Hand-over note, customer visit: laboratories with probe microscopes and interferometers on upper floors

The floors move by a few micrometres at a few hertz and blur the images. They want an active vibration isolation table that an operator can sit at. I expect 150 a year.

**What stands on it.** Instruments of 100 to 450 kg, on footprints up to 1050 x 800 mm. The centre of mass may lie 75 mm off the table's centre in both directions.

**What it must do**
- At 2 Hz, cut sideways floor motion to a tenth and vertical motion to a half.
- Bring the work surface back to its height within 1 mm after the load is moved.
- If mains or air fails, let the instrument down by no more than 10 mm from its working height.
- Take a person leaning on it with 300 N sideways.

**Where it goes**
- In a bay 1350 x 1050 mm, work surface 750 to 850 mm above the floor.
- Floors fall by up to 10 mm across the table.
- Knee room at the front: 650 mm wide, 600 mm high, 350 mm deep from the edge.
- The table alone may weigh 250 kg at most, because of the raised floors.

**Services.** 120 V mains on a standard detachable cord (IEC 60320 C13), and clean dry air at 5.5 bar in 6 mm tube. Both come out of the floor at the rear right and must not touch the isolated surface. Steady air use may be 35 l/min. The rooms are temperature controlled, so the table may give off 20 W at most.

**Care.** The surface is wiped with alcohol daily. Nothing may drip or mist oil.

**Money.** To sell at the price they named, it has to cost us under $5,000 to build.

How it isolates, what it is made of and who makes it are open.

# The design

**1. What 2 Hz and a crooked load ask for**

Above its resonance f, a lightly damped suspension cuts motion by (2/f)² - 1 at 2 Hz. A tenth sideways therefore needs f below 0.60 Hz.

About 110 kg of table floats with the instrument. At 450 kg that is 560 kg, or 5.5 kN. With the mass 75 mm off both ways, 331 N m moves 499 N onto the front pair of legs and 319 N from one front leg to the other. The worst leg carries 2747/2 + 499/2 + 319 = 1.94 kN. I also rate the table for 545 kg on centre, which is only 1.61 kN a leg.

**2. A one-metre pendulum inside a 660 mm leg**

- A plain pendulum of 0.5 Hz is 9.81/(2π x 0.5)² = 0.99 m long. It does not fit under the surface.
- A plain one of 305 mm swings at 0.90 Hz and cuts only fourfold.
- Three wires 305 mm high that converge downward, from a 127 mm circle to 84 mm, make the hung tube lean as it swings. That flattens the load's path. I estimate 0.52 Hz at full load.

Each leg holds such a pendulum. The wires are solid 1.6 mm spring steel at 0.65 kN each, against about 3.5 kN to break. On each hangs a hollow M5 stud of hardened 42CrMo4. Its weakest section of 8.0 mm² sees 81 MPa from the load, and about 375 MPa from its nuts, locked at 3 N m. The studs stand in radial slots, so for light instruments the wires slide in to a 71.4 mm circle.

Friction would pass small motions, so an air dashpot with a silicone diaphragm damps each pendulum. It lies across the table's corner and so damps twisting too. There is no oil in it.

**3. Air carries the weight**

Coil springs of 1.7 Hz would sag 86 mm under the full load, and the surface would move 54 mm between a 100 and a 450 kg instrument. Air springs only change pressure.

A rolling diaphragm between an 80 mm bore and a 70 mm piston acts on 4418 mm², so the worst leg needs 4.4 bar. The supply is 5.5 bar, of which a leg gets about 5.1. An effective diameter of 65 mm instead of 75 would need 5.9 bar.

Each spring shares its air with a 0.4 l supply chamber through porous bronze discs. These damp it even with the electronics off.

**4. Three valves for four legs**

Three points set a plane, and a fourth valve would fight the others. The front legs have a valve each and the rear pair shares one. Three eddy-current sensors hold 15 mm gaps under the top, with integral action for the 1 mm.

Halving vertical motion at 2 Hz with a 1.7 Hz spring takes about 0.8 of critical damping. Three geophones supply it by commanding force against the top's velocity.

Moving coils in place of the valves could level and damp too. To hold 319 N of tilt, though, a coil of 20 N per root watt burns (319/20)² = 250 W. Valves of 2 W fit the 20 W limit. Three 0.5 mm jets bleed the legs steadily, so that each valve can lower as well as lift.

**5. A heavy, dead top that is not stone**

A granite slab of the same 1194 x 908 x 50 mm weighs 146 kg and would bring the table to about 267 kg. A steel honeycomb is light enough, but the cost target rules it out. I laminate:
- a 2 mm stainless 430 pan, for the alcohol
- two 21.4 mm MDF boards
- a 4 mm steel mass plate
- a 1.2 mm galvanised skin

This comes to about 98 kg. Epoxy poured round the core keeps moisture out of the MDF.

**6. Frame open for knees**

A front rail would cross the knees, so two rows of lipped channels, 98 x 46 x 3 mm, join the 156 mm square legs at the sides and rear only. The front legs then lean on the side bars. Four diagonal tubes, 80 x 25 mm, brace the rear corners. With 150 N at its front end, a side bar sees 76 N m, or 12 MPa.

The rear right leg has two grooves, 12 mm wide and 16 mm deep, for the air line and the cord. Controls stand on a shelf on the lower bars, off the floating top.

**7. Six millimetres every way**

Rubber pads catch the top 6 mm down, and a key in each air chamber stops it 6 mm up. The pendulum tube, 50.8 mm, swings in a 62.8 mm opening. Screw feet have 13 mm of travel for the floor.

**How it is made, at 150 a year**

- *Legs, braces, stiffener:* sawn steel tube, milled or drilled where needed, welded and powder coated.
- *Bars, shelf, end and regulator brackets, frame plates:* laser cut steel, folded where needed. Inner bend radii equal the thickness.
- *Pistons, rings, dashpot cups:* turned aluminium 6061, left bare.
- *Chamber floors:* turned steel, so that they weld airtight to their walls.
- *Valve manifold:* one drilled aluminium block.
- *Core boards:* routed. *Damping pads and edge seal:* poured in place.
- *Dashpot diaphragm:* compression moulded, the one shape that needs its own mould.

**Bought:** main diaphragms, porous discs, valves, filter-regulator, gap sensors, geophone elements, power supply, mains inlet, fittings, fasteners.

**Order of assembly**

1. Weld and coat legs, bars, braces and chambers.
2. Clamp each diaphragm to its piston, trap the stop key by a quarter turn, screw on the ring.
3. Hang each tube on its wires, add its dashpot, bolt it under the leg's cap, pour the damping pads.
4. Fit foot and supply chamber from below, then lower in pendulum and air spring.
5. Bolt the rear bars to the rear legs, then the braced side bars, then the front legs.
6. Add shelf, regulator, sensors, controller, hoses and leads.
7. Level the frame, lower on the top, screw in the geophones, float, centre the pendulums, set the gains.

**Check against the brief**

| Target | Verdict |
|---|---|
| Load 450 kg, 75 mm off | met: 4.4 of 5.1 bar |
| Footprint, bay | met: 1194 x 908 mm; 1206 x 920 mm with sway |
| Sideways to a tenth at 2 Hz | to be tested. Estimates: 23 dB at full load, 20 dB at half, 18 dB with 100 kg. The last misses unless the wires are slid in, for 21 dB. A tenth is 20 dB, so half load has no margin: its wires must go part way in, at a circle still to be worked out |
| Vertical to a half | to be tested; depends on the electronics and the valves bought |
| Height within 1 mm | to be tested |
| Let-down | met: 6 mm |
| 300 N lean | not shown. A side bar sees 12 of 235 MPa, but the top only rests on the chamber lids: friction must reach 0.15 with 100 kg on it and 0.31 when empty. It needs locating pins or the like, which aren't in the model yet; then test |
| Height 750 to 850 mm | met: 794 to 807 mm floating |
| Floor fall 10 mm | met: 13 mm |
| Knee room | met: over 800 mm wide between the hoses and leads at the front legs; 738 mm high in the middle 650 mm, landed and with the feet in; 416 mm deep to the shelf |
| Table mass 250 kg | met by estimate: 219 kg |
| Cord, air tube | met: C14 inlet, 6 mm fittings, grooves in the fixed leg |
| Air 35 l/min | to be tested; estimate 27 |
| Heat 20 W | met: 12 W at most |
| Alcohol, no oil | met: stainless surface, dry dashpots |
| Cost | not costed: parts and assembly must be priced at 150 a year against the $5,000 before release; served by the MDF laminate, laser cut and sawn steel, and almost no tooling |

Weak spots still open:
- Small sways are damped at only about 4% of critical, so floor motion right at 0.5 Hz grows about twelvefold. We must ask the customer how much their floors move there; if it is too much, the dashpots need a finer orifice and the 2 Hz estimates redoing.
- Light and half-load instruments need the wires reset by hand. Whether that suits the laboratories is not answered yet.
- The open front leaves the front legs softer sideways than the rear ones. How far they give under 300 N has to be calculated.

design.py (build123d, millimetres) builds the pieces and their assembly, and ends with product, the parts list, where each made piece names the folder of its shop programs. Its other words: bodies: what moves as one, the first standing still; joins: how the copies of a body hold; joints: a tree, each at 0 in the pose drawn; holds_by: the pair that keeps a setting, or hand, or load; stops: copies that meet at the end of a range; loops: pins that close a linkage; order: each copy with the way it comes from, and how far; show: about six seconds of the product at work; along: threaded on before the wire is fixed; slings: cloth or cord fast to two bodies; bends: pressed aside as the other moves; carries: the load of its use; yearly: how many are made in a year; spec: the ratings, loads, sizes and flows of such a product; drives: what moves each axis; tools: tool points with their payload; harnesses: wires and cables with their ends, holds and runs, cut to length. Part 1 of 4:

FILE: design.py
"""Active vibration isolation table, 3 x 4 ft: a laminated top on four air springs that stand on wire-hung pendulums."""

import math

from build123d import *


# ---------------------------------------------------------------- sizes

CLEAR = {3: 3.4, 4: 4.5, 5: 5.5, 6: 6.6, 8: 9, 10: 11}  # clearance holes by thread
SINK = 2.24  # ISO 10642 head, in thread diameters
G18, G18_PITCH, G18_CORE, G18_L = 9.73, 0.907, 8.8, 8  # ISO 228 G1/8
EDGE = 0.5  # chamfer on turned edges
CUT_PLAY = 0.5  # across a fit that has a laser-cut or folded side
HOSE_D, CABLE_D = 6, 4
FITTING_H, ELBOW_REACH, ELBOW_H, PORT_ELBOW_H = 19, 21, 13, 14  # push-in fittings, from seat or axis to the mouth

# Travels about the floating position
STROKE, SWAY, LIFT_SPEED = 6, 6, 3
PAYLOAD_KG, SUPPLY_BAR = 545, 5.5
LEG_BAR = 5.1  # the most that a wide-open valve holds against its bleed

# Top
TOP_L, TOP_D, TOP_T, HEIGHT = 1194, 908, 50, 800
TOP_Z = HEIGHT - TOP_T
PAN_T, PAN_CORNER, PAN_CORNER_R = 2, 10, 6
SKIN_T, SKIN_PLAY, MASS_T, CORE_INSET = 1.2, 0.6, 4, 5
CAN_BOSS_D, CAN_BOSS_L, CORE_POCKET_D, CORE_POCKET_H = 12, 10, 26, 8
BOARD_T = (TOP_T - PAN_T - MASS_T - SKIN_T) / 2

# Legs: each is a square tube about its isolator's axis, with its inner corner at +x, +y
LEG, LEG_X, LEG_Y, LEG_BOTTOM, LEG_TOP = 156, 519, 332, 6, 666
LEGS = [(-LEG_X, -LEG_Y, 0), (LEG_X, -LEG_Y, 90), (LEG_X, LEG_Y, 180), (-LEG_X, LEG_Y, 270)]  # front left, front right, rear right, rear left
SHEET = 3
FACE = LEG / 2
INSIDE = FACE - SHEET
GROOVE_W, GROOVE_DEPTH, GROOVE_AT, GROOVE_TOP = 12, 16, -4, 515
LINER_T, LINER_OVER = 2, 5
LINER_W, LINER_H, LINER_L = GROOVE_W + 2 * LINER_T, GROOVE_DEPTH - SHEET + LINER_T, GROOVE_TOP + LINER_OVER - LEG_BOTTOM
NOTCH_W, NOTCH_H, NOTCH_Z, NOTCH_R = 54, 48, 104, 4
POST_HOLE_D, POST_HOLE_AT, POST_HOLE_Z = 9, 32, 167
SIDE_HOLE_D, SIDE_HOLE_AT, SIDE_HOLE_Z = 7, -60, 114
AIR_AT, AIR_Z, AIR_BOSS_D, AIR_BOSS_L = 24, 474, 12, 10
SUPPORT_T = 6
SHELL_TOP = LEG_TOP - SUPPORT_T
BASE_T, NUT_PLATE_T, CORNER_T, CORNER_REACH, CAP_SCREW_AT = 8, 10, 8, 88, 67
NUT_PLATE_W, PLUG_WELD_D = 52, 10

# Levelling feet
FOOT_AT, FOOT_D, FOOT_T, FOOT_TRAVEL = 34, 75, 12, 13
FOOT_THREAD, FOOT_PITCH, FOOT_SPIGOT, FOOT_SPIGOT_L, FOOT_TOP = 20, 1.5, 14, 8, 98
FOOT_BOSS_D, FOOT_BOSS_PILOT, FOOT_BOSS_H = 36, 30, 22
BASE_Z = FOOT_T + LEG_BOTTOM
FOOT_BOSS_TOP = BASE_Z + BASE_T + FOOT_BOSS_H
FOOT_CLIP_Z = FOOT_BOSS_TOP + FOOT_TRAVEL - LEG_BOTTOM
FOOT_THREAD_TOP = FOOT_CLIP_Z - 3
FOOT_NECK, FOOT_HEX, FOOT_HEX_L, CLIP_GROOVE_D, CLIP_GROOVE_W = 16, 13, 14, 12, 1.35  # groove for a DIN 6799 clip

# Tie bars and gussets
BAR_H, BAR_W, BAR_LIP, BAR_BOTTOM, BAR_GAP, BAR_BACK = 98, 46, 16, 205, 212, 4
BAR_ZS = [BAR_BOTTOM + BAR_H / 2, BAR_BOTTOM + 1.5 * BAR_H + BAR_GAP]
LOWER_TOP, UPPER_TOP = (z + BAR_H / 2 for z in BAR_ZS)
SIDE_BAR_L, REAR_BAR_L = 2 * LEG_Y - LEG, 2 * LEG_X - LEG
WEB_X, WEB_Y = LEG_X - BAR_BACK, LEG_Y - BAR_BACK
LIP_X, LIP_Y = WEB_X - BAR_W, WEB_Y - BAR_W
END_T, END_L, END_H = 5, 110, 84
BAR_BOLT_AT, BAR_BOLT_PITCH = 28, 44
GUSSET_REACH, GUSSET_H, GUSSET_W = 208, 80, 25  # the reach counts from where the faces of its two tabs would meet
GUSSET_L = GUSSET_REACH * math.sqrt(2)
GUSSET_TAB_L, GUSSET_TAB_H, GUSSET_TAB_T, GUSSET_TAB_OUT = 84, 88, 6, 42
GUSSET_T, GUSSET_VENT_D = 2, 6
GUSSET_STUD_AT, GUSSET_STUD_PITCH, GUSSET_STUD_L, GUSSET_STUD_HOLE = 22, 34, 20, 10
CLAMP_W, CLAMP_H, CLAMP_T, CLAMP_CORNER = 36, 82, 8, 2
CLAMP_LAND = BAR_H - 2 * BAR_LIP - 1

# Shelf and nameplate
SHELF_L, SHELF_FRONT, SHELF_REAR, SHELF_T, STIFFENER, PLUG_HEAD = 1020, -38, 322, 2, 20, 3
SHELF_TAB, SHELF_HOOK, SHELF_RELIEF = 40, 15, 4
SHELF_TOP = LOWER_TOP + STIFFENER + SHELF_T
NAME_W, NAME_H, NAME_T, NAME_AT, NAME_Z = 84, 42, 0.5, -29, 635

# Air springs
PAD_T, PAD_BORE = 2, 82
RING_D, RING_H = 130, 26
RING_Z = LEG_TOP + STROKE + PAD_T
CHAMBER_Z = RING_Z + RING_H
FLOOR_D, FLOOR_T, CHAMBER_D, LID_D, LID_T = 133, 12, 127, 140, 6
CHAMBER_H = TOP_Z - LID_T - CHAMBER_Z - FLOOR_T
BORE, PISTON_D, PISTON_TOP, SKIRT, RING_CIRCLE, RING_SINK, RING_SINK_D = 80, 70, 690, 18, 114, 11.5, 10
EFFECTIVE_AREA = math.pi * ((BORE + PISTON_D) / 4) ** 2
RUBBER, RUBBER_GAP = 0.5, 0.4  # wall of the diaphragms, and the gap that clamps it beside a bead
BEAD_W, BEAD_H, BEAD_PLAY, GLAND_W, GLAND_H, PILOT_H = 2, 2.4, 0.5, 3, 2, 1.5  # each edge ends in a bead, squeezed by a sixth to a metal stop
BEAD_D, HUB_D, PISTON_R, RING_R, FOLD_DEPTH = 98, 16, 3, 2, 7
KEY_L, KEY_W, KEY_T, THROAT, STEM, STEM_FLATS, SLEEVE_D = 54, 24, 6, 32, 12, 10, 20
KEY_SEAT, KEY_SEAT_D, FLOOR_RELIEF = 10, 64, 1.5  # in the chamber's floor
KEY_Z = CHAMBER_Z + KEY_SEAT + STROKE
STEM_L, FLATS_Z, RING_THREAD_L = KEY_Z + KEY_T + 12.5 - PISTON_TOP, KEY_Z - 1 - PISTON_TOP, 7

# Pendulums: three solid wires that converge downward give 0.5 Hz at full load and 0.7 Hz under the empty top; they keep the tube upright to 7.6 kN
WIRE_D, WIRE_H, UPPER_CIRCLE, LOWER_CIRCLE, PIVOT_H = 1.6, 305, 127, 84, 343
SOFT_CIRCLE = 71.4  # the wires slide in to this circle for light loads: 0.59 Hz under the empty top, 0.48 with 100 kg
WIRE_ANGLES, BOLT_ANGLES, WALL_ANGLES = (25, 145, 265), (30, 150, 240), (45, 135, 225)  # the wires leave the way free for the key of the dashpot's arm
WIRE_FOOT = PISTON_TOP - PIVOT_H
WIRE_HEAD = WIRE_FOOT + WIRE_H
WIRE_LEAN = math.degrees(math.atan2((UPPER_CIRCLE - LOWER_CIRCLE) / 2, WIRE_H))
WIRE_SPAN = WIRE_H / math.cos(math.radians(WIRE_LEAN))
TERMINAL_D, TERMINAL_HOLE, TERMINAL_BORE, TERMINAL_MOUTH = 5, 5.3, 1.7, 2.5
FERRULE_HEAD, FERRULE_RIM, FERRULE_L, BUTTON_D, BUTTON_H = 10, 0.5, 8, 2.6, 1.4
RISER_BORE, PORT_DEPTH, RESTRICTOR_T = 5, 12, 2  # air way through piston and tank lid
TUBE_D, TUBE_T, SPIGOT_L = 50.8, 1.07, 10
SPIGOT_D = TUBE_D - 2 * TUBE_T - 0.3
ANGLE_D, ANGLE_BORE, ANGLE_T = 97, 40, 8
STUD_UP, STUD_DOWN, STUD_THREAD_TOP, STUD_WASHER_D, STUD_WASHER_T = 8, ANGLE_T + 8, 5, 10, 1
STUD_BORE, STUD_SEAT = 2.8, 6  # the wire's lower button sits just behind the stud's mouth
TUBE_Z = WIRE_FOOT + 2
TUBE_L = PISTON_TOP - SKIRT - TUBE_Z
WOBBLE_W, WOBBLE_DIAGONAL, WOBBLE_BORE, WOBBLE_T, BOLT_CIRCLE = 146, 160, 72, 8, 152  # a key in the bolts clears the air spring at full sway
DAMPER_W, DAMPER_T, WALL_W, WALL_H = 30, 3, 34, 20
WALL_R = WOBBLE_DIAGONAL / 2 + DAMPER_T

# Dashpots: places are radii from the pendulum's axis
DASHPOT_ANGLE = 315  # across the table's corner: each works 602 mm from the middle, and damps yaw as well as sway
DASH_Z, DASH_JOINT, DASH_D, DASH_CIRCLE = 585, 55, 74, 67
DASH_FLANGE_T, DASH_BODY_D = 5, 58  # the cup is stepped to clear the leg's walls
DASH_RING_H, DASH_CUP_H, DASH_FLOOR, DASH_BORE, DASH_BEAD, DASH_BEAD_H, DASH_ORIFICE = 13, 11, 3, 52, 61, 2.5, 0.7
DASH_BOSS_D, DASH_POCKET_D, DASH_POCKET_H, DASH_SCREWS, DASH_THREAD_L, DASH_VENT, DASH_WALL_END = 32, 22, 14, 22, 8.5, 8, 20
DASH_PISTON_D, DASH_PISTON_H, DASH_HOLLOW_D, DASH_HOLLOW_H, DASH_HUB_D, DASH_WASHER_T, DASH_FOLD, DASH_R = 32, 10, 28, 6, 24, 1.5, 6, 1.5
DASH_BOSS_H, DASH_CROWN = WALL_R - DASH_JOINT, DASH_JOINT - PILOT_H - GLAND_H
THROTTLE_D, THROTTLE_T, THROTTLE_BORE, THROTTLE_ROOM = 6, 1.5, 3, 1
UMBRELLA_AT, UMBRELLA_D, UMBRELLA_H, UMBRELLA_STEM, INTAKE_D, INTAKE_CIRCLE = 20, 10, 1.2, 2.5, 1.6, 6.5  # check valve in the cup's floor
GROMMET_HOLE, GROMMET_D, GROMMET_LIP, GROMMET_GAP, ACCESS_D = 6, 9, 1.5, 1.5, 8
SHOULDER_D, SHOULDER_L, SHOULDER_THREAD_L, SHOULDER_NECK_L, SHOULDER_HEAD_D, SHOULDER_HEAD_H = 4, 4, 7, 1.5, 7, 3  # its shoulder limits the grommet's squeeze to 0.5
ARM_D, ARM_L, ARM_THREAD, ARM_CORE, ARM_THREAD_L, ARM_FLATS, ARM_FLATS_L = 7, 21, 3, 2.5, 9, 5.5, 8
ARM_ROOT = DASH_CROWN - DASH_PISTON_H + DASH_HOLLOW_H - ARM_L

# Supply chambers: 0.4 l, as much as an air chamber; together they give 1.7 Hz at half load
TANK_AT, TANK_D, TANK_WALL, TANK_H, TANK_LID_T, TANK_PILOT = -29, 60, 2, 165, 10, 5
TANK_FLANGE_D, TANK_FLANGE_T, TANK_CIRCLE, TANK_OPENING = 90, 6, 77, 66

# Height sensors and geophones
SENSOR_D, SENSOR_L, SENSOR_GAP, SENSOR_OUT, SENSOR_NUT_T = 30, 50, 15, 29, 5
SENSOR_PITCH, SENSOR_THREAD_L = 1.5, 32
BRACKET_W, BRACKET_H, BRACKET_R = 38, 102, 12
BRACKET_D = SENSOR_OUT + BRACKET_W / 2
RIB_OUT, RIB_D, RIB_KNEE, RIB_DROP, RIB_TIP = 24, 24, 42, 48, 5
BRACKET_FLOOR, WINDOW_W, WINDOW_H, WINDOW_Z = 26, 12, 28, 42  # room and way out for the sensor's lead
BRACKET_SCREW_IN, BRACKET_SCREWS, BRACKET_THREAD_L = 14, (20, 36), 12
CAN_D, CAN_H, CAN_LID_T = 32, 57, 3
GEOPHONES = [(-420, -215, 90), (368, -326, 70), (-500, 140, 55)]  # x, y and the way of the socket
ELEMENT_D, ELEMENT_H, CAN_THREAD, CAN_THREAD_L, CAN_STUD_L, CAN_SOCKET_DOWN, CAN_FLAT, SOCKET_H = 25.4, 33, 28, 6, 11, 11, 14.5, 10
CAN_RELIEF_W, CAN_RELIEF, CAN_ROOM_D, CAN_ROOF, CAN_FLAT_L, CAN_LID_GAP, SPANNER_D, SPANNER_PITCH = 1.5, 0.75, 20, 4, 14, 0.5, 3, 18

# Controller and damping module: x from the left edge of the panel, z from its lower edge, y back from its face
CASE_X, CASE_Y, CASE_FOOT = 352, -4, 3
CASE_Z = SHELF_TOP + CASE_FOOT
CASE_W, CASE_H, CASE_D, MODULE_W, MODULE_D = 104, 165, 190, 50, 160
MODULE_X = CASE_X - MODULE_W - 0.5
PANEL_T, CASE_T, RAIL, RAIL_R, RAIL_IN = 2, 1.5, 8, 0.8, 6
PORT_X, PORT_PITCH = 89, 28.5
PORT_ZS = [CASE_H / 2 + k * PORT_PITCH for k in (2, 1, 0, -1, -2)]  # input, vent, rear legs, front left leg, front right leg
ENTRY_X, ENTRY_Z, ENTRY_W, ENTRY_H, ENTRY_SCREWS, ROCKER_Z = 40, 81, 23, 91, 104, 151
INLET_AT, INLET_DEPTH, INLET_PIN_L = -28, 16.5, 15  # IEC 60320 C14
PCB_T, PCB_FRONT, PCB_EDGE, PCB_SCREW_IN, LONG_SPACER, SHORT_SPACER = 1.6, 3, 2, 20, 50, 12
SERVO_X = RAIL_IN + RAIL / 2
INTERFACE_X, DAMPING_X = SERVO_X + PCB_T + LONG_SPACER, SERVO_X + SHORT_SPACER
INTERFACE_L, INTERFACE_H = 110, 141
SPACER_SPOTS = [(y, z) for y in (30, 105) for z in (20, 136)]
BUS_AT, DC_AT, VALVE_PLUG_Y, VALVE_PLUG_UP = (104, 78), (102, 116), 91, 16  # headers on the boards
DSUB_Z, DSUB_RISE, DSUB_SCREWS, JACK_H, RIBBON_OUT = 121, 6.3, {9: 24.99, 25: 47.04}, 4.8, 15
SENSOR_POLES = (3, 1, 2)  # gap sensors on the green plug, from the top
HEADER_Z, HEADER_W, HEADER_L, HEADER_PITCH, SENSOR_PLUG_OUT = 55, 8.6, 32.5, 5.08, 12
TRIMMER_RISE, TRIMMER_ZS, LAMP_ZS, DIP_Z, MODE_Z, SWITCH_RISE = 3.2, (114, 105.5, 97, 47), (89, 38), 61, 141, 3.5
BNC_RISE, BNC_ZS, MODULE_LAMP_Z = 7.5, (18, 38, 58), 77
DAMPING_ZS = (82, 62, 42)  # trimmers for height, pitch and roll in the module's back
DSUB_PEG_Y, BNC_PEG_Y, BNC_PEGS, SWITCH_PEG_Y, SWITCH_PEGS = PANEL_T + 9.6, PANEL_T + 7.7, 10.16, 7, 8.2  # where the panel parts are pegged to their boards
MANIFOLD_X, MANIFOLD_W, MANIFOLD_D, MANIFOLD_SCREW_Y = 78, 24, 30, 16
MANIFOLD_H = CASE_H - 2 * SERVO_X
GALLERY_D, GALLERY_Y, SUPPLY_X, VENT_X, PASSAGE_D, JET_D, JET_L = 3.3, 25, 82, 95, 2.5, 0.5, 3
VALVE_X, VALVE_SCREWS, VALVE_FLANGE, PLUG_L, PLUG_THREAD_L = (SUPPLY_X + PORT_X) / 2, 20, 3, 4, 5.1  # the plugs' threads end short of the vent gallery
VALVE_SCREW_OFF, VALVE_H = PORT_X - VALVE_X, 42
GALLERIES = [(SUPPLY_X, SERVO_X + MANIFOLD_H, PORT_ZS[-1] - 3), (VENT_X, SERVO_X, PORT_ZS[1] + 3)]  # x, mouth and end
JET_FACE, JET_SLOT_W, JET_SLOT_H, M3_DEPTH, RAIL_SINK_D, RAIL_SINK = PORT_X + 1.4 + JET_L, 1, 0.8, 7.5, 6, 3.5
PLUS_MA, MINUS_MA = 700, 300  # what the supply gives at +15 V and -15 V
PSU_X, PSU_L, PSU_W, PSU_HOLES, PSU_LIFT, PSU_HEADER_H = 55, 70, 40, (33, 63), 8, 10
ENTRY_D, ENTRY_TABS, ROCKER_D, ROCKER_TABS, TAB_L, EARTH_TAG, EARTH_WASHER = 36, 25, 12.5, (0, 7), 7.5, 0.8, 0.5
PANEL_EARTHS, BACK_EARTHS, SLEEVE_EARTH = [(26, 13), (53, 13)], [(88, 55), (88, 110)], (165, CASE_H / 2)  # flush studs: protective earth, and bonds to back and sleeve

# Filter-regulator, behind the upper rear bar
REGULATOR_X, REGULATOR_Y, REGULATOR_W, REGULATOR_NECK, REGULATOR_SCREWS, BRACKET_T = 385, 356, 40, 30, 28, 4

# Cable ways on the upper bars
BUSH_HOLE, BUSH_BORE, BUSH_D, BUSH_LIP, LEAD_HOLE_Y = 12, 9.5, 14.5, 1.5, 180
MOUNT_W, MOUNT_H, CABLE_ROW, HOSE_ROW, REAR_MOUNT_X, SIDE_MOUNT_Y = 19, 5, 596, 550, 180, 110
LOOP_MOUNT, UNDER_MOUNT, OUTER_MOUNT = (485, 30), (498, 60), (-135, 570)  # on top of the right bar, under it, and on its web
SHELL_MOUNT_AT, SHELL_MOUNT_ZS = 45, {"upper": 550, "lower": 360}  # inside each leg, where they keep the supply chamber's hose off the pendulum

UP = (Align.CENTER, Align.CENTER, Align.MIN)
DOWN = (Align.CENTER, Align.CENTER, Align.MAX)
CORNER = (Align.MIN, Align.MIN)


# ---------------------------------------------------------------- helpers

def facing(point, way, across=None):
    """A place whose z points along way."""
    return Location(Plane(origin=point, z_dir=way, x_dir=across))


def around(circle, angles, z=0):
    """Places on a circle about z, each with its x outward."""
    return [Rot(0, 0, a) * Pos(circle / 2, 0, z) for a in angles]


def folded(points, t):
    """Section of a sheet t thick along a middle line, bent at an inner radius of t."""
    line = [Vector(p) for p in points]
    ways = [(b - a).normalized() for a, b in zip(line, line[1:])]
    lefts = [Vector(-w.Y, w.X) for w in ways]
    with BuildSketch(mode=Mode.PRIVATE) as section:
        with BuildLine():
            for side in (t / 2, -t / 2):
                start = line[0] + lefts[0] * side
                for corner, a, b in zip(line[1:], lefts, lefts[1:]):
                    radius = math.copysign(1.5 * t, a.cross(b).Z)
                    centre = corner + (a + b) * radius / (1 + a.dot(b))
                    arc = [centre + left * (side - radius) for left in (a, (a + b).normalized(), b)]
                    Line(start, arc[0])
                    ThreePointArc(*arc)
                    start = arc[2]
                Line(start, line[-1] + lefts[-1] * side)
            for end in (0, -1):
                Line(line[end] + lefts[end] * t / 2, line[end] - lefts[end] * t / 2)
        make_face()
    return section.sketch


def turned(*profile):
    """A body of revolution about z from points (r, z); a third number rounds that corner."""
    with BuildPart(mode=Mode.PRIVATE) as body:
        with BuildSketch(Plane.XZ) as section:
            Polygon(*(p[:2] for p in profile), align=None)
            for r, z, radius in (p for p in profile if len(p) == 3):
                fillet(section.vertices().sort_by_distance((r, z, 0))[0], radius)
        revolve(section.sketch, Axis.Z)
    return body.part


def ring(d, bore, h):
    with BuildPart() as piece:
        Cylinder(d / 2, h, align=UP)
        Hole(bore / 2)
    return piece.part


def hexagon(flats, h, z=0):
    with BuildPart(mode=Mode.PRIVATE) as prism:
        with BuildSketch(Plane.XY.offset(z)):
            RegularPolygon(flats / 2, 6, major_radius=False)
        extrude(amount=h)
    return prism.part


def plate(length, width, t, corner):
    with BuildPart() as piece:
        with BuildSketch():
            RectangleRounded(length, width, corner)
        extrude(amount=t)
    return piece.part


# ---------------------------------------------------------------- top

def make_top_pan():
    """Stainless pan, open below; its four corners are welded in and blended."""
    z = TOP_T - PAN_T / 2
    with BuildPart() as pan:
        for plane, span, length in ((Plane.XZ, TOP_L, TOP_D), (Plane.YZ, TOP_D, TOP_L)):
            edge = (span - PAN_T) / 2
            with BuildSketch(plane):
                add(folded([(-edge, 0), (-edge, z), (edge, z), (edge, 0)], PAN_T))
            extrude(amount=length / 2 - PAN_CORNER, both=True)
    return pan.part


def make_pan_corner():
    with BuildPart() as corner:
        Box(PAN_CORNER, PAN_CORNER, TOP_T, align=Align.MIN)
        fillet(corner.edges().filter_by(Axis.Z).sort_by_distance((PAN_CORNER, PAN_CORNER, 0))[0], PAN_CORNER_R)
        rim = corner.edges().group_by(Axis.Z)[-1].filter_by(lambda e: min(e.center().X, e.center().Y) > 1)
        fillet(rim, 2 * PAN_T)
    return corner.part


def core_outline():
    with BuildSketch(mode=Mode.PRIVATE) as outline:
        Rectangle(TOP_L - 2 * CORE_INSET, TOP_D - 2 * CORE_INSET)
        chamfer(outline.vertices(), 2 * (PAN_CORNER - CORE_INSET) + 2)
    return outline.sketch


def core_layer(t, hole, depth):
    with BuildPart() as layer:
        extrude(core_outline(), amount=t)
        with Locations(*[g[:2] for g in GEOPHONES]):
            Hole(hole / 2, depth)
    return layer.part


def make_core_board():
    return core_layer(BOARD_T, CORE_POCKET_D, CORE_POCKET_H)  # the pockets clear the geophones' bosses


def make_mass_plate():
    return core_layer(MASS_T, CAN_BOSS_D + CUT_PLAY, MASS_T)


def weld_boss(d, length, wall, tap):
    """Its spigot fills a hole in a wall, flush at z = 0; its flange is welded on behind."""
    r, flange = d / 2, d / 2 + 2
    return turned((tap / 2, -length), (flange - EDGE, -length), (flange, EDGE - length), (flange, -wall), (r, -wall), (r, -EDGE), (r - EDGE, 0), (tap / 2, 0))


def make_geophone_boss():
    return weld_boss(CAN_BOSS_D, CAN_BOSS_L, MASS_T, 6)


def pan_opening(play):
    """What the pan's flanges and corners leave open, less this play all round."""
    with BuildSketch(mode=Mode.PRIVATE) as opening:
        Rectangle(TOP_L - 2 * (PAN_T + play), TOP_D - 2 * (PAN_T + play))
        with GridLocations(TOP_L, TOP_D, 2, 2):
            Rectangle(2 * (PAN_CORNER + play), 2 * (PAN_CORNER + play), mode=Mode.SUBTRACT)
    return opening.sketch


def make_bottom_skin():
    """Also the target of the height sensors."""
    with BuildPart() as skin:
        extrude(pan_opening(SKIN_PLAY), amount=SKIN_T)
        with Locations(*[g[:2] for g in GEOPHONES]):
            Hole(4)
    return skin.part


def make_edge_seal():
    """Poured round the core in the upturned pan: it shuts in the boards' edges, closes the skin's seam and damps the flanges."""
    with BuildPart() as seal:
        extrude(pan_opening(0), amount=TOP_T - PAN_T)
        fillet(seal.edges().group_by(Axis.Z)[-1].filter_by(lambda e: e.length > PAN_CORNER), PAN_T)
        extrude(pan_opening(SKIN_PLAY), amount=SKIN_T, mode=Mode.SUBTRACT)
        extrude(Pos(0, 0, SKIN_T) * core_outline(), amount=TOP_T, mode=Mode.SUBTRACT)
    return seal.part


# ---------------------------------------------------------------- legs

POST_FACES = {"x": facing((FACE, 0, 0), (1, 0, 0), (0, 1, 0)), "y": facing((0, FACE, 0), (0, 1, 0), (-1, 0, 0))}


def on_post(face, along, z):
    """A place on the leg's face +x or +y, so far from its axis toward the inner corner."""
    return POST_FACES[face] * Pos(along if face == "x" else -along, z)


BAR_FACES = ["y", "x", "xy", "xy"]  # the faces of each leg that take tie bars
GROOVES = [on_post(face, GROOVE_AT, LEG_BOTTOM) for face in POST_FACES]


def bar_seats(bar_faces):
    return [on_post(face, BAR_BACK + BAR_BOLT_AT, z) for face in bar_faces for z in BAR_ZS]


def leg_holes(bar_faces):
    """Diameters and places of the holes in a leg."""
    return [(SIDE_HOLE_D, [facing((-FACE, SIDE_HOLE_AT, SIDE_HOLE_Z), (-1, 0, 0))]), (POST_HOLE_D, [on_post("x", POST_HOLE_AT, POST_HOLE_Z)]),
            (AIR_BOSS_D + CUT_PLAY, [on_post("y", AIR_AT, AIR_Z)]),
            (PLUG_WELD_D, bar_seats(bar_faces)), (CLEAR[10], [seat * Pos(0, s * BAR_BOLT_PITCH / 2) for seat in bar_seats(bar_faces) for s in (-1, 1)])]  # behind the bars' ends


def leg_shell(bar_faces):
    """Cold-formed square tube. Its inner corner takes the tie bars, and a notch there lets a wrench reach the foot."""
    with BuildPart() as shell:
        with BuildSketch(Plane.XY.offset(LEG_BOTTOM)):
            RectangleRounded(LEG, LEG, 2 * SHEET)
            RectangleRounded(2 * INSIDE, 2 * INSIDE, SHEET, mode=Mode.SUBTRACT)
        extrude(amount=SHELL_TOP - LEG_BOTTOM)
        for face in POST_FACES:
            with BuildSketch(on_post(face, FACE, NOTCH_Z + NOTCH_H / 2)):
                RectangleRounded(2 * NOTCH_W, NOTCH_H, NOTCH_R)
            extrude(amount=-2 * SHEET, mode=Mode.SUBTRACT)
        for d, places in leg_holes(bar_faces):
            with Locations(*places):
                Hole(d / 2, SHEET)
    return shell.part


def make_leg_shell():
    return leg_shell(BAR_FACES[0])


def make_right_leg_shell():
    return leg_shell(BAR_FACES[1])


def make_grooved_leg_shell():
    """The leg behind the controller: a groove on each side of its inner corner takes the user's air line and mains cord down to the floor."""
    with BuildPart() as shell:
        add(leg_shell(BAR_FACES[2]))
        with BuildSketch(*GROOVES):
            RectangleRounded(GROOVE_W, 2 * (GROOVE_TOP - LEG_BOTTOM), NOTCH_R)
        extrude(amount=-SHEET, mode=Mode.SUBTRACT)
    return shell.part


def make_rear_leg_shell():
    return leg_shell(BAR_FACES[3])


def make_groove_liner():
    """Channel welded behind a slot in the leg: it makes a groove of it, and closes the tube's section again."""
    with BuildPart() as liner:
        with BuildSketch():
            Rectangle(LINER_W, LINER_H, align=(Align.CENTER, Align.MIN))
            with Locations((0, LINER_T)):
                Rectangle(GROOVE_W, LINER_H, align=(Align.CENTER, Align.MIN), mode=Mode.SUBTRACT)
        extrude(amount=LINER_L)
    return liner.part


def make_nut_plate():
    """Plug welded inside the leg; it spreads a bar's moment over the wall."""
    with BuildPart() as nut_plate:
        add(plate(NUT_PLATE_W, BAR_H, NUT_PLATE_T, 3))
        with GridLocations(0, BAR_BOLT_PITCH, 1, 2):
            Hole(10 / 2)
    return nut_plate.part


def make_base_plate():
    """Lies against the inner corner; the weld fills its play at the two far walls. Its two notches pass the groove liners, or drain the leg in the wash."""
    with BuildPart() as base:
        with BuildSketch():
            with Locations((INSIDE, INSIDE)):
                RectangleRounded(2 * INSIDE - CUT_PLAY, 2 * INSIDE - CUT_PLAY, 5, align=Align.MAX)
            with Locations((INSIDE, GROOVE_AT), Location((GROOVE_AT, INSIDE), 90)):
                Rectangle(2 * (LINER_H + CUT_PLAY), LINER_W + 2 * CUT_PLAY, mode=Mode.SUBTRACT)
        extrude(amount=BASE_T)
        with Locations((FOOT_AT, FOOT_AT)):
            Hole(FOOT_BOSS_PILOT / 2)
        with Locations((TANK_AT, TANK_AT)):
            Hole(TANK_OPENING / 2)
            with PolarLocations(TANK_CIRCLE / 2, 4, 45):
                Hole(4 / 2)
    return base.part


def make_corner_gusset():
    """Takes one screw of the support plate."""
    foot = CORNER_REACH * math.sqrt(2) - INSIDE
    with BuildPart() as gusset:
        with BuildSketch() as outline:
            with Locations((-CAP_SCREW_AT, -CAP_SCREW_AT)):
                Polygon((INSIDE - 3, foot + 3), (INSIDE, foot + 3), (INSIDE, INSIDE), (foot + 3, INSIDE), (foot + 3, INSIDE - 3), align=None)
            fillet(outline.vertices().sort_by_distance((INSIDE, INSIDE, 0))[0], 4)
        extrude(amount=CORNER_T)
        Hole(6 / 2)
    return gusset.part


def make_foot_boss():
    r, outer, pilot, top = FOOT_THREAD / 2, FOOT_BOSS_D / 2, (FOOT_BOSS_PILOT - CUT_PLAY) / 2, BASE_T + FOOT_BOSS_H
    return turned((r, EDGE), (r + EDGE, 0), (pilot - 1, 0), (pilot, 1), (pilot, BASE_T), (outer, BASE_T), (outer, top - 1), (outer - 1, top), (r + EDGE, top), (r, top - EDGE))


def make_air_boss():
    """Tapped M5 through the leg's wall, for a fitting at each end."""
    return weld_boss(AIR_BOSS_D, AIR_BOSS_L, SHEET, 5)


def make_foot_pad():
    """Its sole is crowned; the screw's knurled spigot is pressed into its bore."""
    r, bore, floor = FOOT_D / 2, FOOT_SPIGOT / 2, FOOT_T - FOOT_SPIGOT_L - 0.5
    return turned((0, 0), (20, 0), (r, 0.8), (r, FOOT_T - 4), (r - 4, FOOT_T), (bore + EDGE, FOOT_T), (bore, FOOT_T - EDGE), (bore, floor), (0, floor))


def make_foot_screw():
    """M20 x 1.5 jack with a knurled spigot, a hexagon for a 13 mm socket and a groove for its stop clip."""
    r, neck, groove, spigot, end = FOOT_THREAD / 2, FOOT_NECK / 2, CLIP_GROOVE_D / 2, FOOT_SPIGOT / 2 + 0.02, FOOT_T - FOOT_SPIGOT_L  # the spigot before knurling
    with BuildPart() as screw:
        add(turned((0, end), (spigot - EDGE, end), (spigot, end + 1), (spigot, FOOT_T), (r - 1, FOOT_T), (r, FOOT_T + 1), (r, FOOT_THREAD_TOP - 1), (r - 1, FOOT_THREAD_TOP),
                   (neck, FOOT_THREAD_TOP), (neck, FOOT_CLIP_Z), (groove, FOOT_CLIP_Z), (groove, FOOT_CLIP_Z + CLIP_GROOVE_W), (neck, FOOT_CLIP_Z + CLIP_GROOVE_W),
                   (neck, FOOT_TOP - 1), (FOOT_HEX / 2 - EDGE, FOOT_TOP), (0, FOOT_TOP)))
        with BuildSketch(Plane.XY.offset(FOOT_TOP)):
            Circle(r)
            RegularPolygon(FOOT_HEX / 2, 6, major_radius=False, mode=Mode.SUBTRACT)
        extrude(amount=-FOOT_HEX_L, mode=Mode.SUBTRACT)
    return screw.part


def make_nameplate():
    return plate(NAME_W, NAME_H, NAME_T, 2)


# ---------------------------------------------------------------- tie bars, gussets, shelf

def tie_bar(length, screws, screws_in=BAR_W / 2):
    """Lipped channel along x, its web on y = 0, with holes for M4 screws in the upper flange."""
    y0, y1, z, lip = SHEET / 2, BAR_W - SHEET / 2, (BAR_H - SHEET) / 2, BAR_H / 2 - BAR_LIP
    with BuildPart() as bar:
        with BuildSketch(Plane.YZ):
            add(folded([(y1, lip), (y1, z), (y0, z), (y0, -z), (y1, -z), (y1, -lip)], SHEET))
        extrude(amount=length / 2, both=True)
        for x in screws:
            with Locations((x, screws_in, BAR_H / 2)):
                Hole(CLEAR[4] / 2, SHEET)
    return bar.part


def make_lower_side_bar():
    return tie_bar(SIDE_BAR_L, [])


def make_upper_side_bar():
    """Carries the sensor brackets, and their leads inside."""
    with BuildPart() as bar:
        add(tie_bar(SIDE_BAR_L, [s * (SIDE_BAR_L / 2 - y) for s in (1, -1) for y in BRACKET_SCREWS], BRACKET_SCREW_IN))
        with Locations(*[(s * LEAD_HOLE_Y, BAR_W / 2, BAR_H / 2) for s in (1, -1)]):
            Hole(BUSH_HOLE / 2, SHEET)
    return bar.part


def make_rear_bar():
    return tie_bar(REAR_BAR_L, [-REGULATOR_X + s * REGULATOR_SCREWS / 2 for s in (1, -1)])


def make_end_bracket():
    """Angle welded into a bar's end; its short leg is bolted to the table's leg."""
    mid = SHEET + END_T / 2
    with BuildPart() as bracket:
        with BuildSketch():
            add(folded([(-END_L, mid), (-END_T / 2, mid), (-END_T / 2, BAR_W - SHEET - 0.5)], END_T))
        extrude(amount=END_H / 2, both=True)
        with Locations(facing((0, BAR_BOLT_AT, 0), (1, 0, 0), (0, 1, 0))):
            with GridLocations(0, BAR_BOLT_PITCH, 1, 2):
                Hole(CLEAR[10] / 2, END_T)
    return bracket.part


def make_gusset():
    """Mitred tube across a rear corner, which lies toward +y."""
    half, side = GUSSET_L / 2, GUSSET_W / 2
    with BuildPart() as gusset:
        with BuildSketch(Plane.YZ):
            RectangleRounded(GUSSET_W, GUSSET_H, 2 * GUSSET_T)
            RectangleRounded(GUSSET_W - 2 * GUSSET_T, GUSSET_H - 2 * GUSSET_T, GUSSET_T, mode=Mode.SUBTRACT)
        extrude(amount=half, both=True)
        with BuildSketch():
            Polygon((-half, -side), (half, -side), (half - GUSSET_W, side), (GUSSET_W - half, side), align=None)
        extrude(amount=GUSSET_H, both=True, mode=Mode.INTERSECT)  # mitres
    return gusset.part


def make_gusset_tab():
    """Welded on a gusset's mitre, whose tip lies at x = 0. Two studs are welded to its back, so its face is plain."""
    with BuildPart() as tab:
        with Locations((GUSSET_TAB_OUT - GUSSET_TAB_L / 2, 0)):
            add(plate(GUSSET_TAB_L, GUSSET_TAB_H, GUSSET_TAB_T, 3))
        with Locations((-GUSSET_W / math.sqrt(2), 0)):
            Hole(GUSSET_VENT_D / 2)  # vents the tube
    return tab.part


def make_clamp_plate():
    """Welded across a bar's lips. Its land stands flush between them, and nuts on two M8 studs draw a gusset's tab onto it."""
    with BuildPart() as clamp:
        with BuildSketch():
            RectangleRounded(CLAMP_W, CLAMP_H, CLAMP_CORNER)
        extrude(amount=SHEET - CLAMP_T)
        Box(CLAMP_W, CLAMP_LAND, SHEET, align=UP)
        with GridLocations(0, GUSSET_STUD_PITCH, 1, 2):
            Hole(GUSSET_STUD_HOLE / 2)
    return clamp.part


def make_shelf():
    """Stands on the lower bars by three folded edges; notched round the rear legs, and hooked behind the rear bar by two tabs."""
    z, end, rear = STIFFENER + SHELF_T / 2, SHELF_L / 2 - PLUG_HEAD - SHELF_T / 2, SHELF_REAR - SHELF_T / 2
    start, notch_x, notch_y = SHELF_FRONT + STIFFENER + 1, REAR_BAR_L / 2 - 1, SIDE_BAR_L / 2 - 1
    hook, root, gap = WEB_Y + 1 + SHELF_T / 2, SHELF_REAR - 3 * SHELF_T, SHELF_TAB + SHELF_RELIEF
    with BuildPart() as shelf:
        with BuildSketch(Plane.XZ.offset(-notch_y)):
            add(folded([(-end, 0), (-end, z), (end, z), (end, 0)], SHELF_T))
        extrude(amount=notch_y - start)
        with BuildSketch(Plane.YZ):
            add(folded([(start, z), (rear, z), (rear, 0)], SHELF_T))
        extrude(amount=notch_x, both=True)
        for s in (1, -1):  # tabs and their reliefs
            with BuildSketch():
                with Locations((s * (notch_x - gap / 2), root + gap / 2)):
                    Rectangle(gap, gap)
                with Locations((s * (notch_x - gap + SHELF_RELIEF / 2), root)):
                    Circle(SHELF_RELIEF / 2)
            extrude(amount=STIFFENER + SHELF_T, mode=Mode.SUBTRACT)
            with BuildSketch(Plane.YZ.offset(s * notch_x)):
                add(folded([(root, z), (hook, z), (hook, -SHELF_HOOK)], SHELF_T))
            extrude(amount=SHELF_TAB, dir=(-s, 0, 0))
        with Locations((0, (SHELF_FRONT + start) / 2, z)):
            Box(2 * end - 3 * SHELF_T, start - SHELF_FRONT, SHELF_T)
        fillet([shelf.edges().filter_by(Axis.Z).sort_by_distance((s * notch_x, notch_y, z))[0] for s in (1, -1)], 2 * SHEET + 1)
    return shelf.part


def make_shelf_stiffener():
    with BuildPart() as tube:
        with BuildSketch(Plane.YZ):
            RectangleRounded(STIFFENER, STIFFENER, 2 * SHELF_T)
            RectangleRounded(STIFFENER - 2 * SHELF_T, STIFFENER - 2 * SHELF_T, SHELF_T, mode=Mode.SUBTRACT)
        extrude(amount=SHELF_L / 2 - PLUG_HEAD, both=True)
    return tube.part


# ---------------------------------------------------------------- pendulum

def make_support_plate():
    """Caps the leg and carries the isolator; its opening stops the pendulum's swing."""
    with BuildPart() as support:
        add(plate(LEG, LEG, SUPPORT_T, 2 * SHEET))
        Hole(TUBE_D / 2 + SWAY)
        with Locations(*[Pos(x, y, SUPPORT_T) for x in (CAP_SCREW_AT, -CAP_SCREW_AT) for y in (CAP_SCREW_AT, -CAP_SCREW_AT)], *around(BOLT_CIRCLE, BOLT_ANGLES, SUPPORT_T)):
            CounterSinkHole(CLEAR[6] / 2, SINK * 6 / 2, counter_sink_angle=90)
    return support.part


def make_hanging_wall():
    """Welded on in a jig that centres in the support plate's opening; it may stand 1 mm in or out."""
    return plate(WALL_W, WALL_H, SHEET, 1)


def make_damping_pad():
    """Soft compound, run between tape dams into the gap that the hung wobble plate leaves at each wall. It cures there and bonds to both."""
    with BuildPart() as pad:
        Box(DAMPER_W, WOBBLE_T, DAMPER_T, align=UP)
    return pad.part


def along_wires(circle, z=0):
    """Three places on a circle, each with its z up along a wire."""
    return [place * Rot(0, WIRE_LEAN, 0) for place in around(circle, WIRE_ANGLES, z)]


def make_wobble_plate():
    """Hangs on three bolts, which tilt it to centre the pendulum."""
    with BuildPart() as wobble:
        with BuildSketch():
            Rectangle(WOBBLE_W, WOBBLE_W)
            Rectangle(WOBBLE_DIAGONAL, WOBBLE_DIAGONAL, rotation=45, mode=Mode.INTERSECT)
        extrude(amount=-WOBBLE_T)
        Hole(WOBBLE_BORE / 2)
        with Locations(*around(BOLT_CIRCLE, BOLT_ANGLES)):
            Hole(6 / 2)
        with Locations(*along_wires(UPPER_CIRCLE)), Locations((0, 0, 1)):
            CounterSinkHole(TERMINAL_HOLE / 2, FERRULE_HEAD / 2 + 1, counter_sink_angle=90)
    return wobble.part


def make_pendulum_wire():
    """Spring wire to EN 10270-3 that breaks at 3.5 kN and carries 0.54 kN at full load. A button is upset on each end, behind its terminal."""
    with BuildPart() as wire:
        with Locations((0, 0, STUD_SEAT)):
            Cylinder(WIRE_D / 2, WIRE_SPAN + FERRULE_RIM - STUD_SEAT, align=UP)
            Cylinder(BUTTON_D / 2, BUTTON_H, align=DOWN)
        with Locations((0, 0, WIRE_SPAN + FERRULE_RIM)):
            Cylinder(BUTTON_D / 2, BUTTON_H, align=UP)
    return wire.part


def terminal_bore(mouth, seat):
    """Points (r, z) of the wire's way through a terminal, from its 60 degree mouth to the button's seat."""
    flare = (TERMINAL_MOUTH - TERMINAL_BORE) / 2 / math.tan(math.radians(30))
    return [(TERMINAL_MOUTH / 2, mouth), (TERMINAL_BORE / 2, mouth + math.copysign(flare, seat - mouth)), (TERMINAL_BORE / 2, seat)]


def make_wire_ferrule():
    """Countersunk terminal under the wire's upper button."""
    shank, head = TERMINAL_D / 2, FERRULE_HEAD / 2
    return turned(*reversed(terminal_bore(-FERRULE_L, FERRULE_RIM)), (shank, -FERRULE_L), (shank, shank - head), (head, 0), (head, FERRULE_RIM))


def make_wire_stud():
    """Hollow M5 terminal, quenched and tempered, that hangs on the wire's lower button; two nuts set the wire's length and are locked at 3 N m."""
    shank, bore = TERMINAL_D / 2, STUD_BORE / 2
    return turned(*terminal_bore(STUD_UP, STUD_SEAT), (bore, STUD_SEAT), (bore, -STUD_DOWN),
                  (shank - EDGE, -STUD_DOWN), (shank, EDGE - STUD_DOWN), (shank, STUD_UP - 1), (shank - EDGE, STUD_UP))


def wire_slots():
    """Three radial slots, whose ends stop the leaning studs on the two circles."""
    inner, outer = SOFT_CIRCLE / 2 - ANGLE_T * math.tan(math.radians(WIRE_LEAN)), LOWER_CIRCLE / 2
    with BuildSketch(mode=Mode.PRIVATE) as slots:
        with Locations(*around(inner + outer, WIRE_ANGLES)):
            SlotCenterToCenter(outer - inner, TERMINAL_HOLE)
    return slots.sketch


def make_angle_plate():
    """Foot of the pendulum. Its flange is dished square to the wires; with their locknuts slackened, they slide in its slots to set the frequency."""
    slope, spigot, shoulder, seat = math.tan(math.radians(WIRE_LEAN)), SPIGOT_D / 2, TUBE_D / 2 + 0.6, TUBE_Z - WIRE_FOOT
    upper = [(r, (LOWER_CIRCLE / 2 - r) * slope) for r in (ANGLE_D / 2, shoulder)]
    lower = [(r, (LOWER_CIRCLE / 2 - r) * slope - ANGLE_T * math.hypot(1, slope)) for r in (ANGLE_BORE / 2, ANGLE_D / 2)]
    with BuildPart() as foot:
        add(turned((*lower[0], 2), lower[1], *upper, (shoulder, seat), (spigot, seat), (spigot, seat + SPIGOT_L - 1), (spigot - 0.5, seat + SPIGOT_L), (ANGLE_BORE / 2, seat + SPIGOT_L)))
        extrude(wire_slots(), amount=2 * ANGLE_T, both=True, mode=Mode.SUBTRACT)
    return foot.part


def make_pendulum_tube():
    with BuildPart() as tube:
        add(ring(TUBE_D, TUBE_D - 2 * TUBE_T, TUBE_L))
        for side, d in ((1, GROMMET_HOLE), (-1, ACCESS_D)):  # the arm's screw and its key go in opposite the grommet
            with Locations(facing((side * TUBE_D / 2, 0, DASH_Z - TUBE_Z), (side, 0, 0))):
                Hole(d / 2, 3)
    return tube.part


# ---------------------------------------------------------------- air spring

def restrictor_port(face, way):
    """Points (r, z) of a G1/8 port in this face, from the air way outward; the restrictor lies at the end of its tapping hole."""
    floor, thread_end = face + way * PORT_DEPTH, face + way * G18_L
    return [(RISER_BORE / 2, floor + way * 0.3 * (G18_CORE - RISER_BORE)), (G18_CORE / 2, floor), (G18_CORE / 2, thread_end), (G18 / 2, thread_end), (G18 / 2, face)]


def make_piston():
    """Crown on z = 0. Air comes in from below by a G1/8 port and leaves through the M12 stem."""
    r, spigot, stem, riser, end = PISTON_D / 2, SPIGOT_D / 2, STEM / 2, RISER_BORE / 2, -SKIRT - SPIGOT_L
    with BuildPart() as piston:
        add(turned((spigot - EDGE, end), (spigot, end + 1), (spigot, -SKIRT), (r - EDGE, -SKIRT), (r, EDGE - SKIRT), (r, 0, PISTON_R), (HUB_D / 2, 0), (HUB_D / 2, GLAND_H),
                   (stem, GLAND_H), (stem, STEM_L - 1.2), (stem - 1.2, STEM_L), (riser, STEM_L), *restrictor_port(end, 1)))
        with Locations((0, 0, FLATS_Z)), GridLocations(0, STEM_FLATS + STEM, 1, 2):
            Box(STEM, STEM, STEM_L, align=UP, mode=Mode.SUBTRACT)  # flats for the stop key
    return piston.part


def rolling_diaphragm(hub, piston, piston_r, bore, bore_r, recess, rise, fold, bead):
    """Hat-shaped diaphragm as fitted: from its bead round the piston's hub over the crown at z = 0, down to its fold, and up the bore to its bead in the ring's recess."""
    a, b, t, hole, rim = piston / 2, bore / 2, RUBBER, hub / 2 + BEAD_PLAY, recess / 2 - BEAD_PLAY
    with BuildPart() as diaphragm:
        with BuildSketch(Plane.XZ) as section:
            with BuildLine():
                for s in (0, t):
                    FilletPolyline((hole, s), (a + s, s), (a + s, -fold), radius=piston_r + s)
                    CenterArc(((a + b) / 2, -fold), (b - a) / 2 - s, 180, 180)
                    FilletPolyline((b - s, -fold), (b - s, rise + s), (rim, rise + s), radius=bore_r + s)
                Line((hole, 0), (hole, t))
                Line((rim, rise), (rim, rise + t))
            make_face()
            with Locations((hole + BEAD_W / 2, 0), (rim - BEAD_W / 2, rise)):
                Rectangle(BEAD_W, bead - BEAD_W / 2, align=(Align.CENTER, Align.MIN))
                with Locations((0, bead - BEAD_W / 2)):
                    Circle(BEAD_W / 2)
        revolve(section.sketch, Axis.Z)
    return diaphragm.part


def gland_spigot(bore, recess):
    """Points (r, z) under a cover, from its bore outward: the lip that keeps a diaphragm's bead in, and the pilot that squeezes it."""
    lip, pilot, low = recess / 2 - GLAND_W, recess / 2 - 0.1, RUBBER_GAP - GLAND_H - PILOT_H
    return [(bore / 2, low + 0.3), (bore / 2 + 0.3, low), (lip - 0.3, low), (lip, low + 0.3), (lip, -PILOT_H), (pilot - 0.3, -PILOT_H), (pilot, 0.3 - PILOT_H), (pilot, 0)]

def make_diaphragm():
    return rolling_diaphragm(HUB_D, PISTON_D, PISTON_R, BORE, RING_R, BEAD_D, CHAMBER_Z - PILOT_H - GLAND_H - PISTON_TOP, FOLD_DEPTH, BEAD_H)


def make_retainer():
    """Seats on the piston's hub, squeezes the diaphragm's inner bead and sets the key's height; z counts from the crown."""
    r, bore, gland, sleeve = PISTON_D / 2 - PISTON_R, STEM / 2 + 0.1, HUB_D / 2 + GLAND_W, SLEEVE_D / 2
    back, top = GLAND_H + 1.5, KEY_Z - PISTON_TOP
    return turned((bore, GLAND_H + EDGE), (bore + EDGE, GLAND_H), (gland, GLAND_H), (gland, RUBBER_GAP), (r, RUBBER_GAP, 1), (r, back), (sleeve, back, 2),
                  (sleeve, top - EDGE), (sleeve - EDGE, top), (bore, top))


def make_stop_key():
    with BuildPart() as key:
        with BuildSketch():
            SlotOverall(KEY_L, KEY_W)
        extrude(amount=KEY_T)
        with BuildSketch():
            Circle((STEM + CUT_PLAY) / 2)
            Rectangle(KEY_L, STEM_FLATS + CUT_PLAY, mode=Mode.INTERSECT)
        extrude(amount=KEY_T, mode=Mode.SUBTRACT)
    return key.part


def diaphragm_ring(d, h, bore, bore_r, recess):
    r, seat = d / 2, h - PILOT_H - GLAND_H
    return turned((bore / 2, EDGE), (bore / 2 + EDGE, 0), (r - EDGE, 0), (r, EDGE), (r, h - EDGE), (r - EDGE, h), (recess / 2 + 0.3, h), (recess / 2, h - 0.3), (recess / 2, seat), (bore / 2, seat, bore_r))


def make_piston_ring():
    """The diaphragm rolls in its bore; its recess takes the outer bead and the chamber's pilot."""
    with BuildPart() as piston_ring:
        add(diaphragm_ring(RING_D, RING_H, BORE, RING_R, BEAD_D))
        with Locations(Rot(180, 0, 0)), PolarLocations(RING_CIRCLE / 2, 6):
            CounterBoreHole(CLEAR[5] / 2, RING_SINK_D / 2, RING_SINK)
    return piston_ring.part


def make_landing_pad():
    with BuildPart() as pad:
        add(ring(RING_D, PAD_BORE, PAD_T))
        with PolarLocations(RING_CIRCLE / 2, 6):
            Hole(RING_SINK_D / 2)
    return pad.part


def make_chamber_floor():
    """One pilot centres the wall, the other the piston ring. The stop key passes its slot and is trapped by a quarter turn."""
    r, throat, register, top = FLOOR_D / 2, THROAT / 2, CHAMBER_D / 2 - SHEET - 0.3, FLOOR_T + PILOT_H
    with BuildPart() as floor:
        add(turned((throat, FLOOR_RELIEF), (BORE / 2, FLOOR_RELIEF), *gland_spigot(BORE, BEAD_D), (r - EDGE, 0), (r, EDGE), (r, FLOOR_T),
                   (register, FLOOR_T), (register, top - EDGE), (register - EDGE, top), (KEY_SEAT_D / 2, top), (KEY_SEAT_D / 2, KEY_SEAT), (throat, KEY_SEAT)))
        with BuildSketch():
            SlotOverall(KEY_L + 2, KEY_W + 2, rotation=90)
        extrude(amount=top, mode=Mode.SUBTRACT)
        with PolarLocations(RING_CIRCLE / 2, 6):
            Hole(5 / 2, RING_THREAD_L)  # blind, so that no air leaks along the screws
    return floor.part


def make_chamber_wall():
    return ring(CHAMBER_D, CHAMBER_D - 2 * SHEET, CHAMBER_H)


def make_chamber_lid():
    with BuildPart() as lid:
        Cylinder(LID_D / 2, LID_T, align=UP)
    return lid.part


def make_tank_flange():
    with BuildPart() as flange:
        Cylinder(TANK_FLANGE_D / 2, TANK_FLANGE_T, align=DOWN)
        with PolarLocations(TANK_CIRCLE / 2, 4, 45):
            Hole(CLEAR[4] / 2)
    return flange.part


def make_tank_tube():
    return ring(TANK_D, TANK_D - 2 * TANK_WALL, TANK_H)


def make_tank_lid():
    r, pilot = TANK_D / 2, TANK_D / 2 - TANK_WALL - 0.2
    return turned((RISER_BORE / 2, -TANK_PILOT), (pilot - EDGE, -TANK_PILOT), (pilot, EDGE - TANK_PILOT), (pilot, 0), (r, 0), (r, TANK_LID_T - 1), (r - 1, TANK_LID_T),
                  *reversed(restrictor_port(TANK_LID_T, -1)))


# ---------------------------------------------------------------- dashpot

def make_dashpot_wall():
    """The fourth hanging wall; the dashpot is screwed to it and breathes through it."""
    with BuildPart() as wall:
        with Locations((0, (SHELL_TOP - DASH_Z - DASH_WALL_END) / 2)):
            add(plate(WALL_W, SHELL_TOP - DASH_Z + DASH_WALL_END, SHEET, 1))
        Hole(DASH_VENT / 2)
        with Locations((0, 0, SHEET)), GridLocations(0, DASH_SCREWS, 1, 2):
            CounterSinkHole(CLEAR[4] / 2, SINK * 4 / 2, counter_sink_angle=90)
    return wall.part


def make_dashpot_ring():
    with BuildPart() as dash_ring:
        add(diaphragm_ring(DASH_D, DASH_RING_H, DASH_BORE, DASH_R, DASH_BEAD))
        with Locations((0, 0, DASH_RING_H)), PolarLocations(DASH_CIRCLE / 2, 4, 45):
            Hole(3 / 2, M3_DEPTH)
    return dash_ring.part


def make_dashpot_cup():
    """Small swings pump its air both ways through a No. 70 orifice and a porous disc: 100 N s/m, or 4% of critical in sway and 9% in yaw at full load.
    From about 1 mm the return stroke draws through the check valve, so that suction stays under 0.5 kPa; the diaphragm's fold bears 1.3."""
    r, body, boss, pocket, floor = DASH_D / 2, DASH_BODY_D / 2, DASH_BOSS_D / 2, DASH_POCKET_D / 2, DASH_CUP_H - DASH_FLOOR
    with BuildPart() as cup:
        add(turned(*gland_spigot(DASH_BORE, DASH_BEAD), (r - EDGE, 0), (r, EDGE), (r, DASH_FLANGE_T - EDGE), (r - EDGE, DASH_FLANGE_T),
                   (body, DASH_FLANGE_T, 1), (body, DASH_CUP_H - EDGE), (body - EDGE, DASH_CUP_H), (boss, DASH_CUP_H, EDGE), (boss, DASH_BOSS_H - EDGE),
                   (boss - EDGE, DASH_BOSS_H), (0, DASH_BOSS_H), (0, DASH_POCKET_H), (pocket, DASH_POCKET_H), (pocket, floor), (DASH_BORE / 2, floor)))
        Hole(THROTTLE_D / 2, DASH_BOSS_H - THROTTLE_T - THROTTLE_ROOM - DASH_FLOOR)
        with Locations((0, 0, DASH_BOSS_H)):
            CounterBoreHole(THROTTLE_BORE / 2, THROTTLE_D / 2, THROTTLE_T, THROTTLE_T + THROTTLE_ROOM)
            Hole(DASH_ORIFICE / 2)
            with GridLocations(0, DASH_SCREWS, 1, 2):
                Hole(4 / 2, DASH_THREAD_L)
        with PolarLocations(DASH_CIRCLE / 2, 4, 45):
            Hole(CLEAR[3] / 2)
        with Locations((0, UMBRELLA_AT)):
            Hole(UMBRELLA_STEM / 2)
            with PolarLocations(INTAKE_CIRCLE / 2, 4, 45):
                Hole(INTAKE_D / 2)
    return cup.part


def make_dashpot_piston():
    """One screw clamps it and its washer to the arm's end, while the diaphragm's rim is still free."""
    r, bore, hub, hollow, back = DASH_PISTON_D / 2, CLEAR[ARM_THREAD] / 2, DASH_HUB_D / 2, DASH_HOLLOW_D / 2, -DASH_PISTON_H
    return turned((bore, back + DASH_HOLLOW_H), (hollow, back + DASH_HOLLOW_H), (hollow, back), (r - EDGE, back), (r, back + EDGE), (r, 0, DASH_R), (hub, 0), (hub, GLAND_H), (bore, GLAND_H))


def make_dashpot_washer():
    """Seats on the piston's hub and squeezes the diaphragm's inner bead."""
    return ring(DASH_HUB_D + 2 * GLAND_W, CLEAR[ARM_THREAD], DASH_WASHER_T)


def make_dashpot_diaphragm():
    """A wide fold in silicone of 30 Shore A, with 9 mm of room at its sides: 0.04 N/mm along the arm, and 0.4 across as the arm rocks."""
    return rolling_diaphragm(DASH_HUB_D, DASH_PISTON_D, DASH_R, DASH_BORE, DASH_R, DASH_BEAD, 0, DASH_FOLD, DASH_BEAD_H)
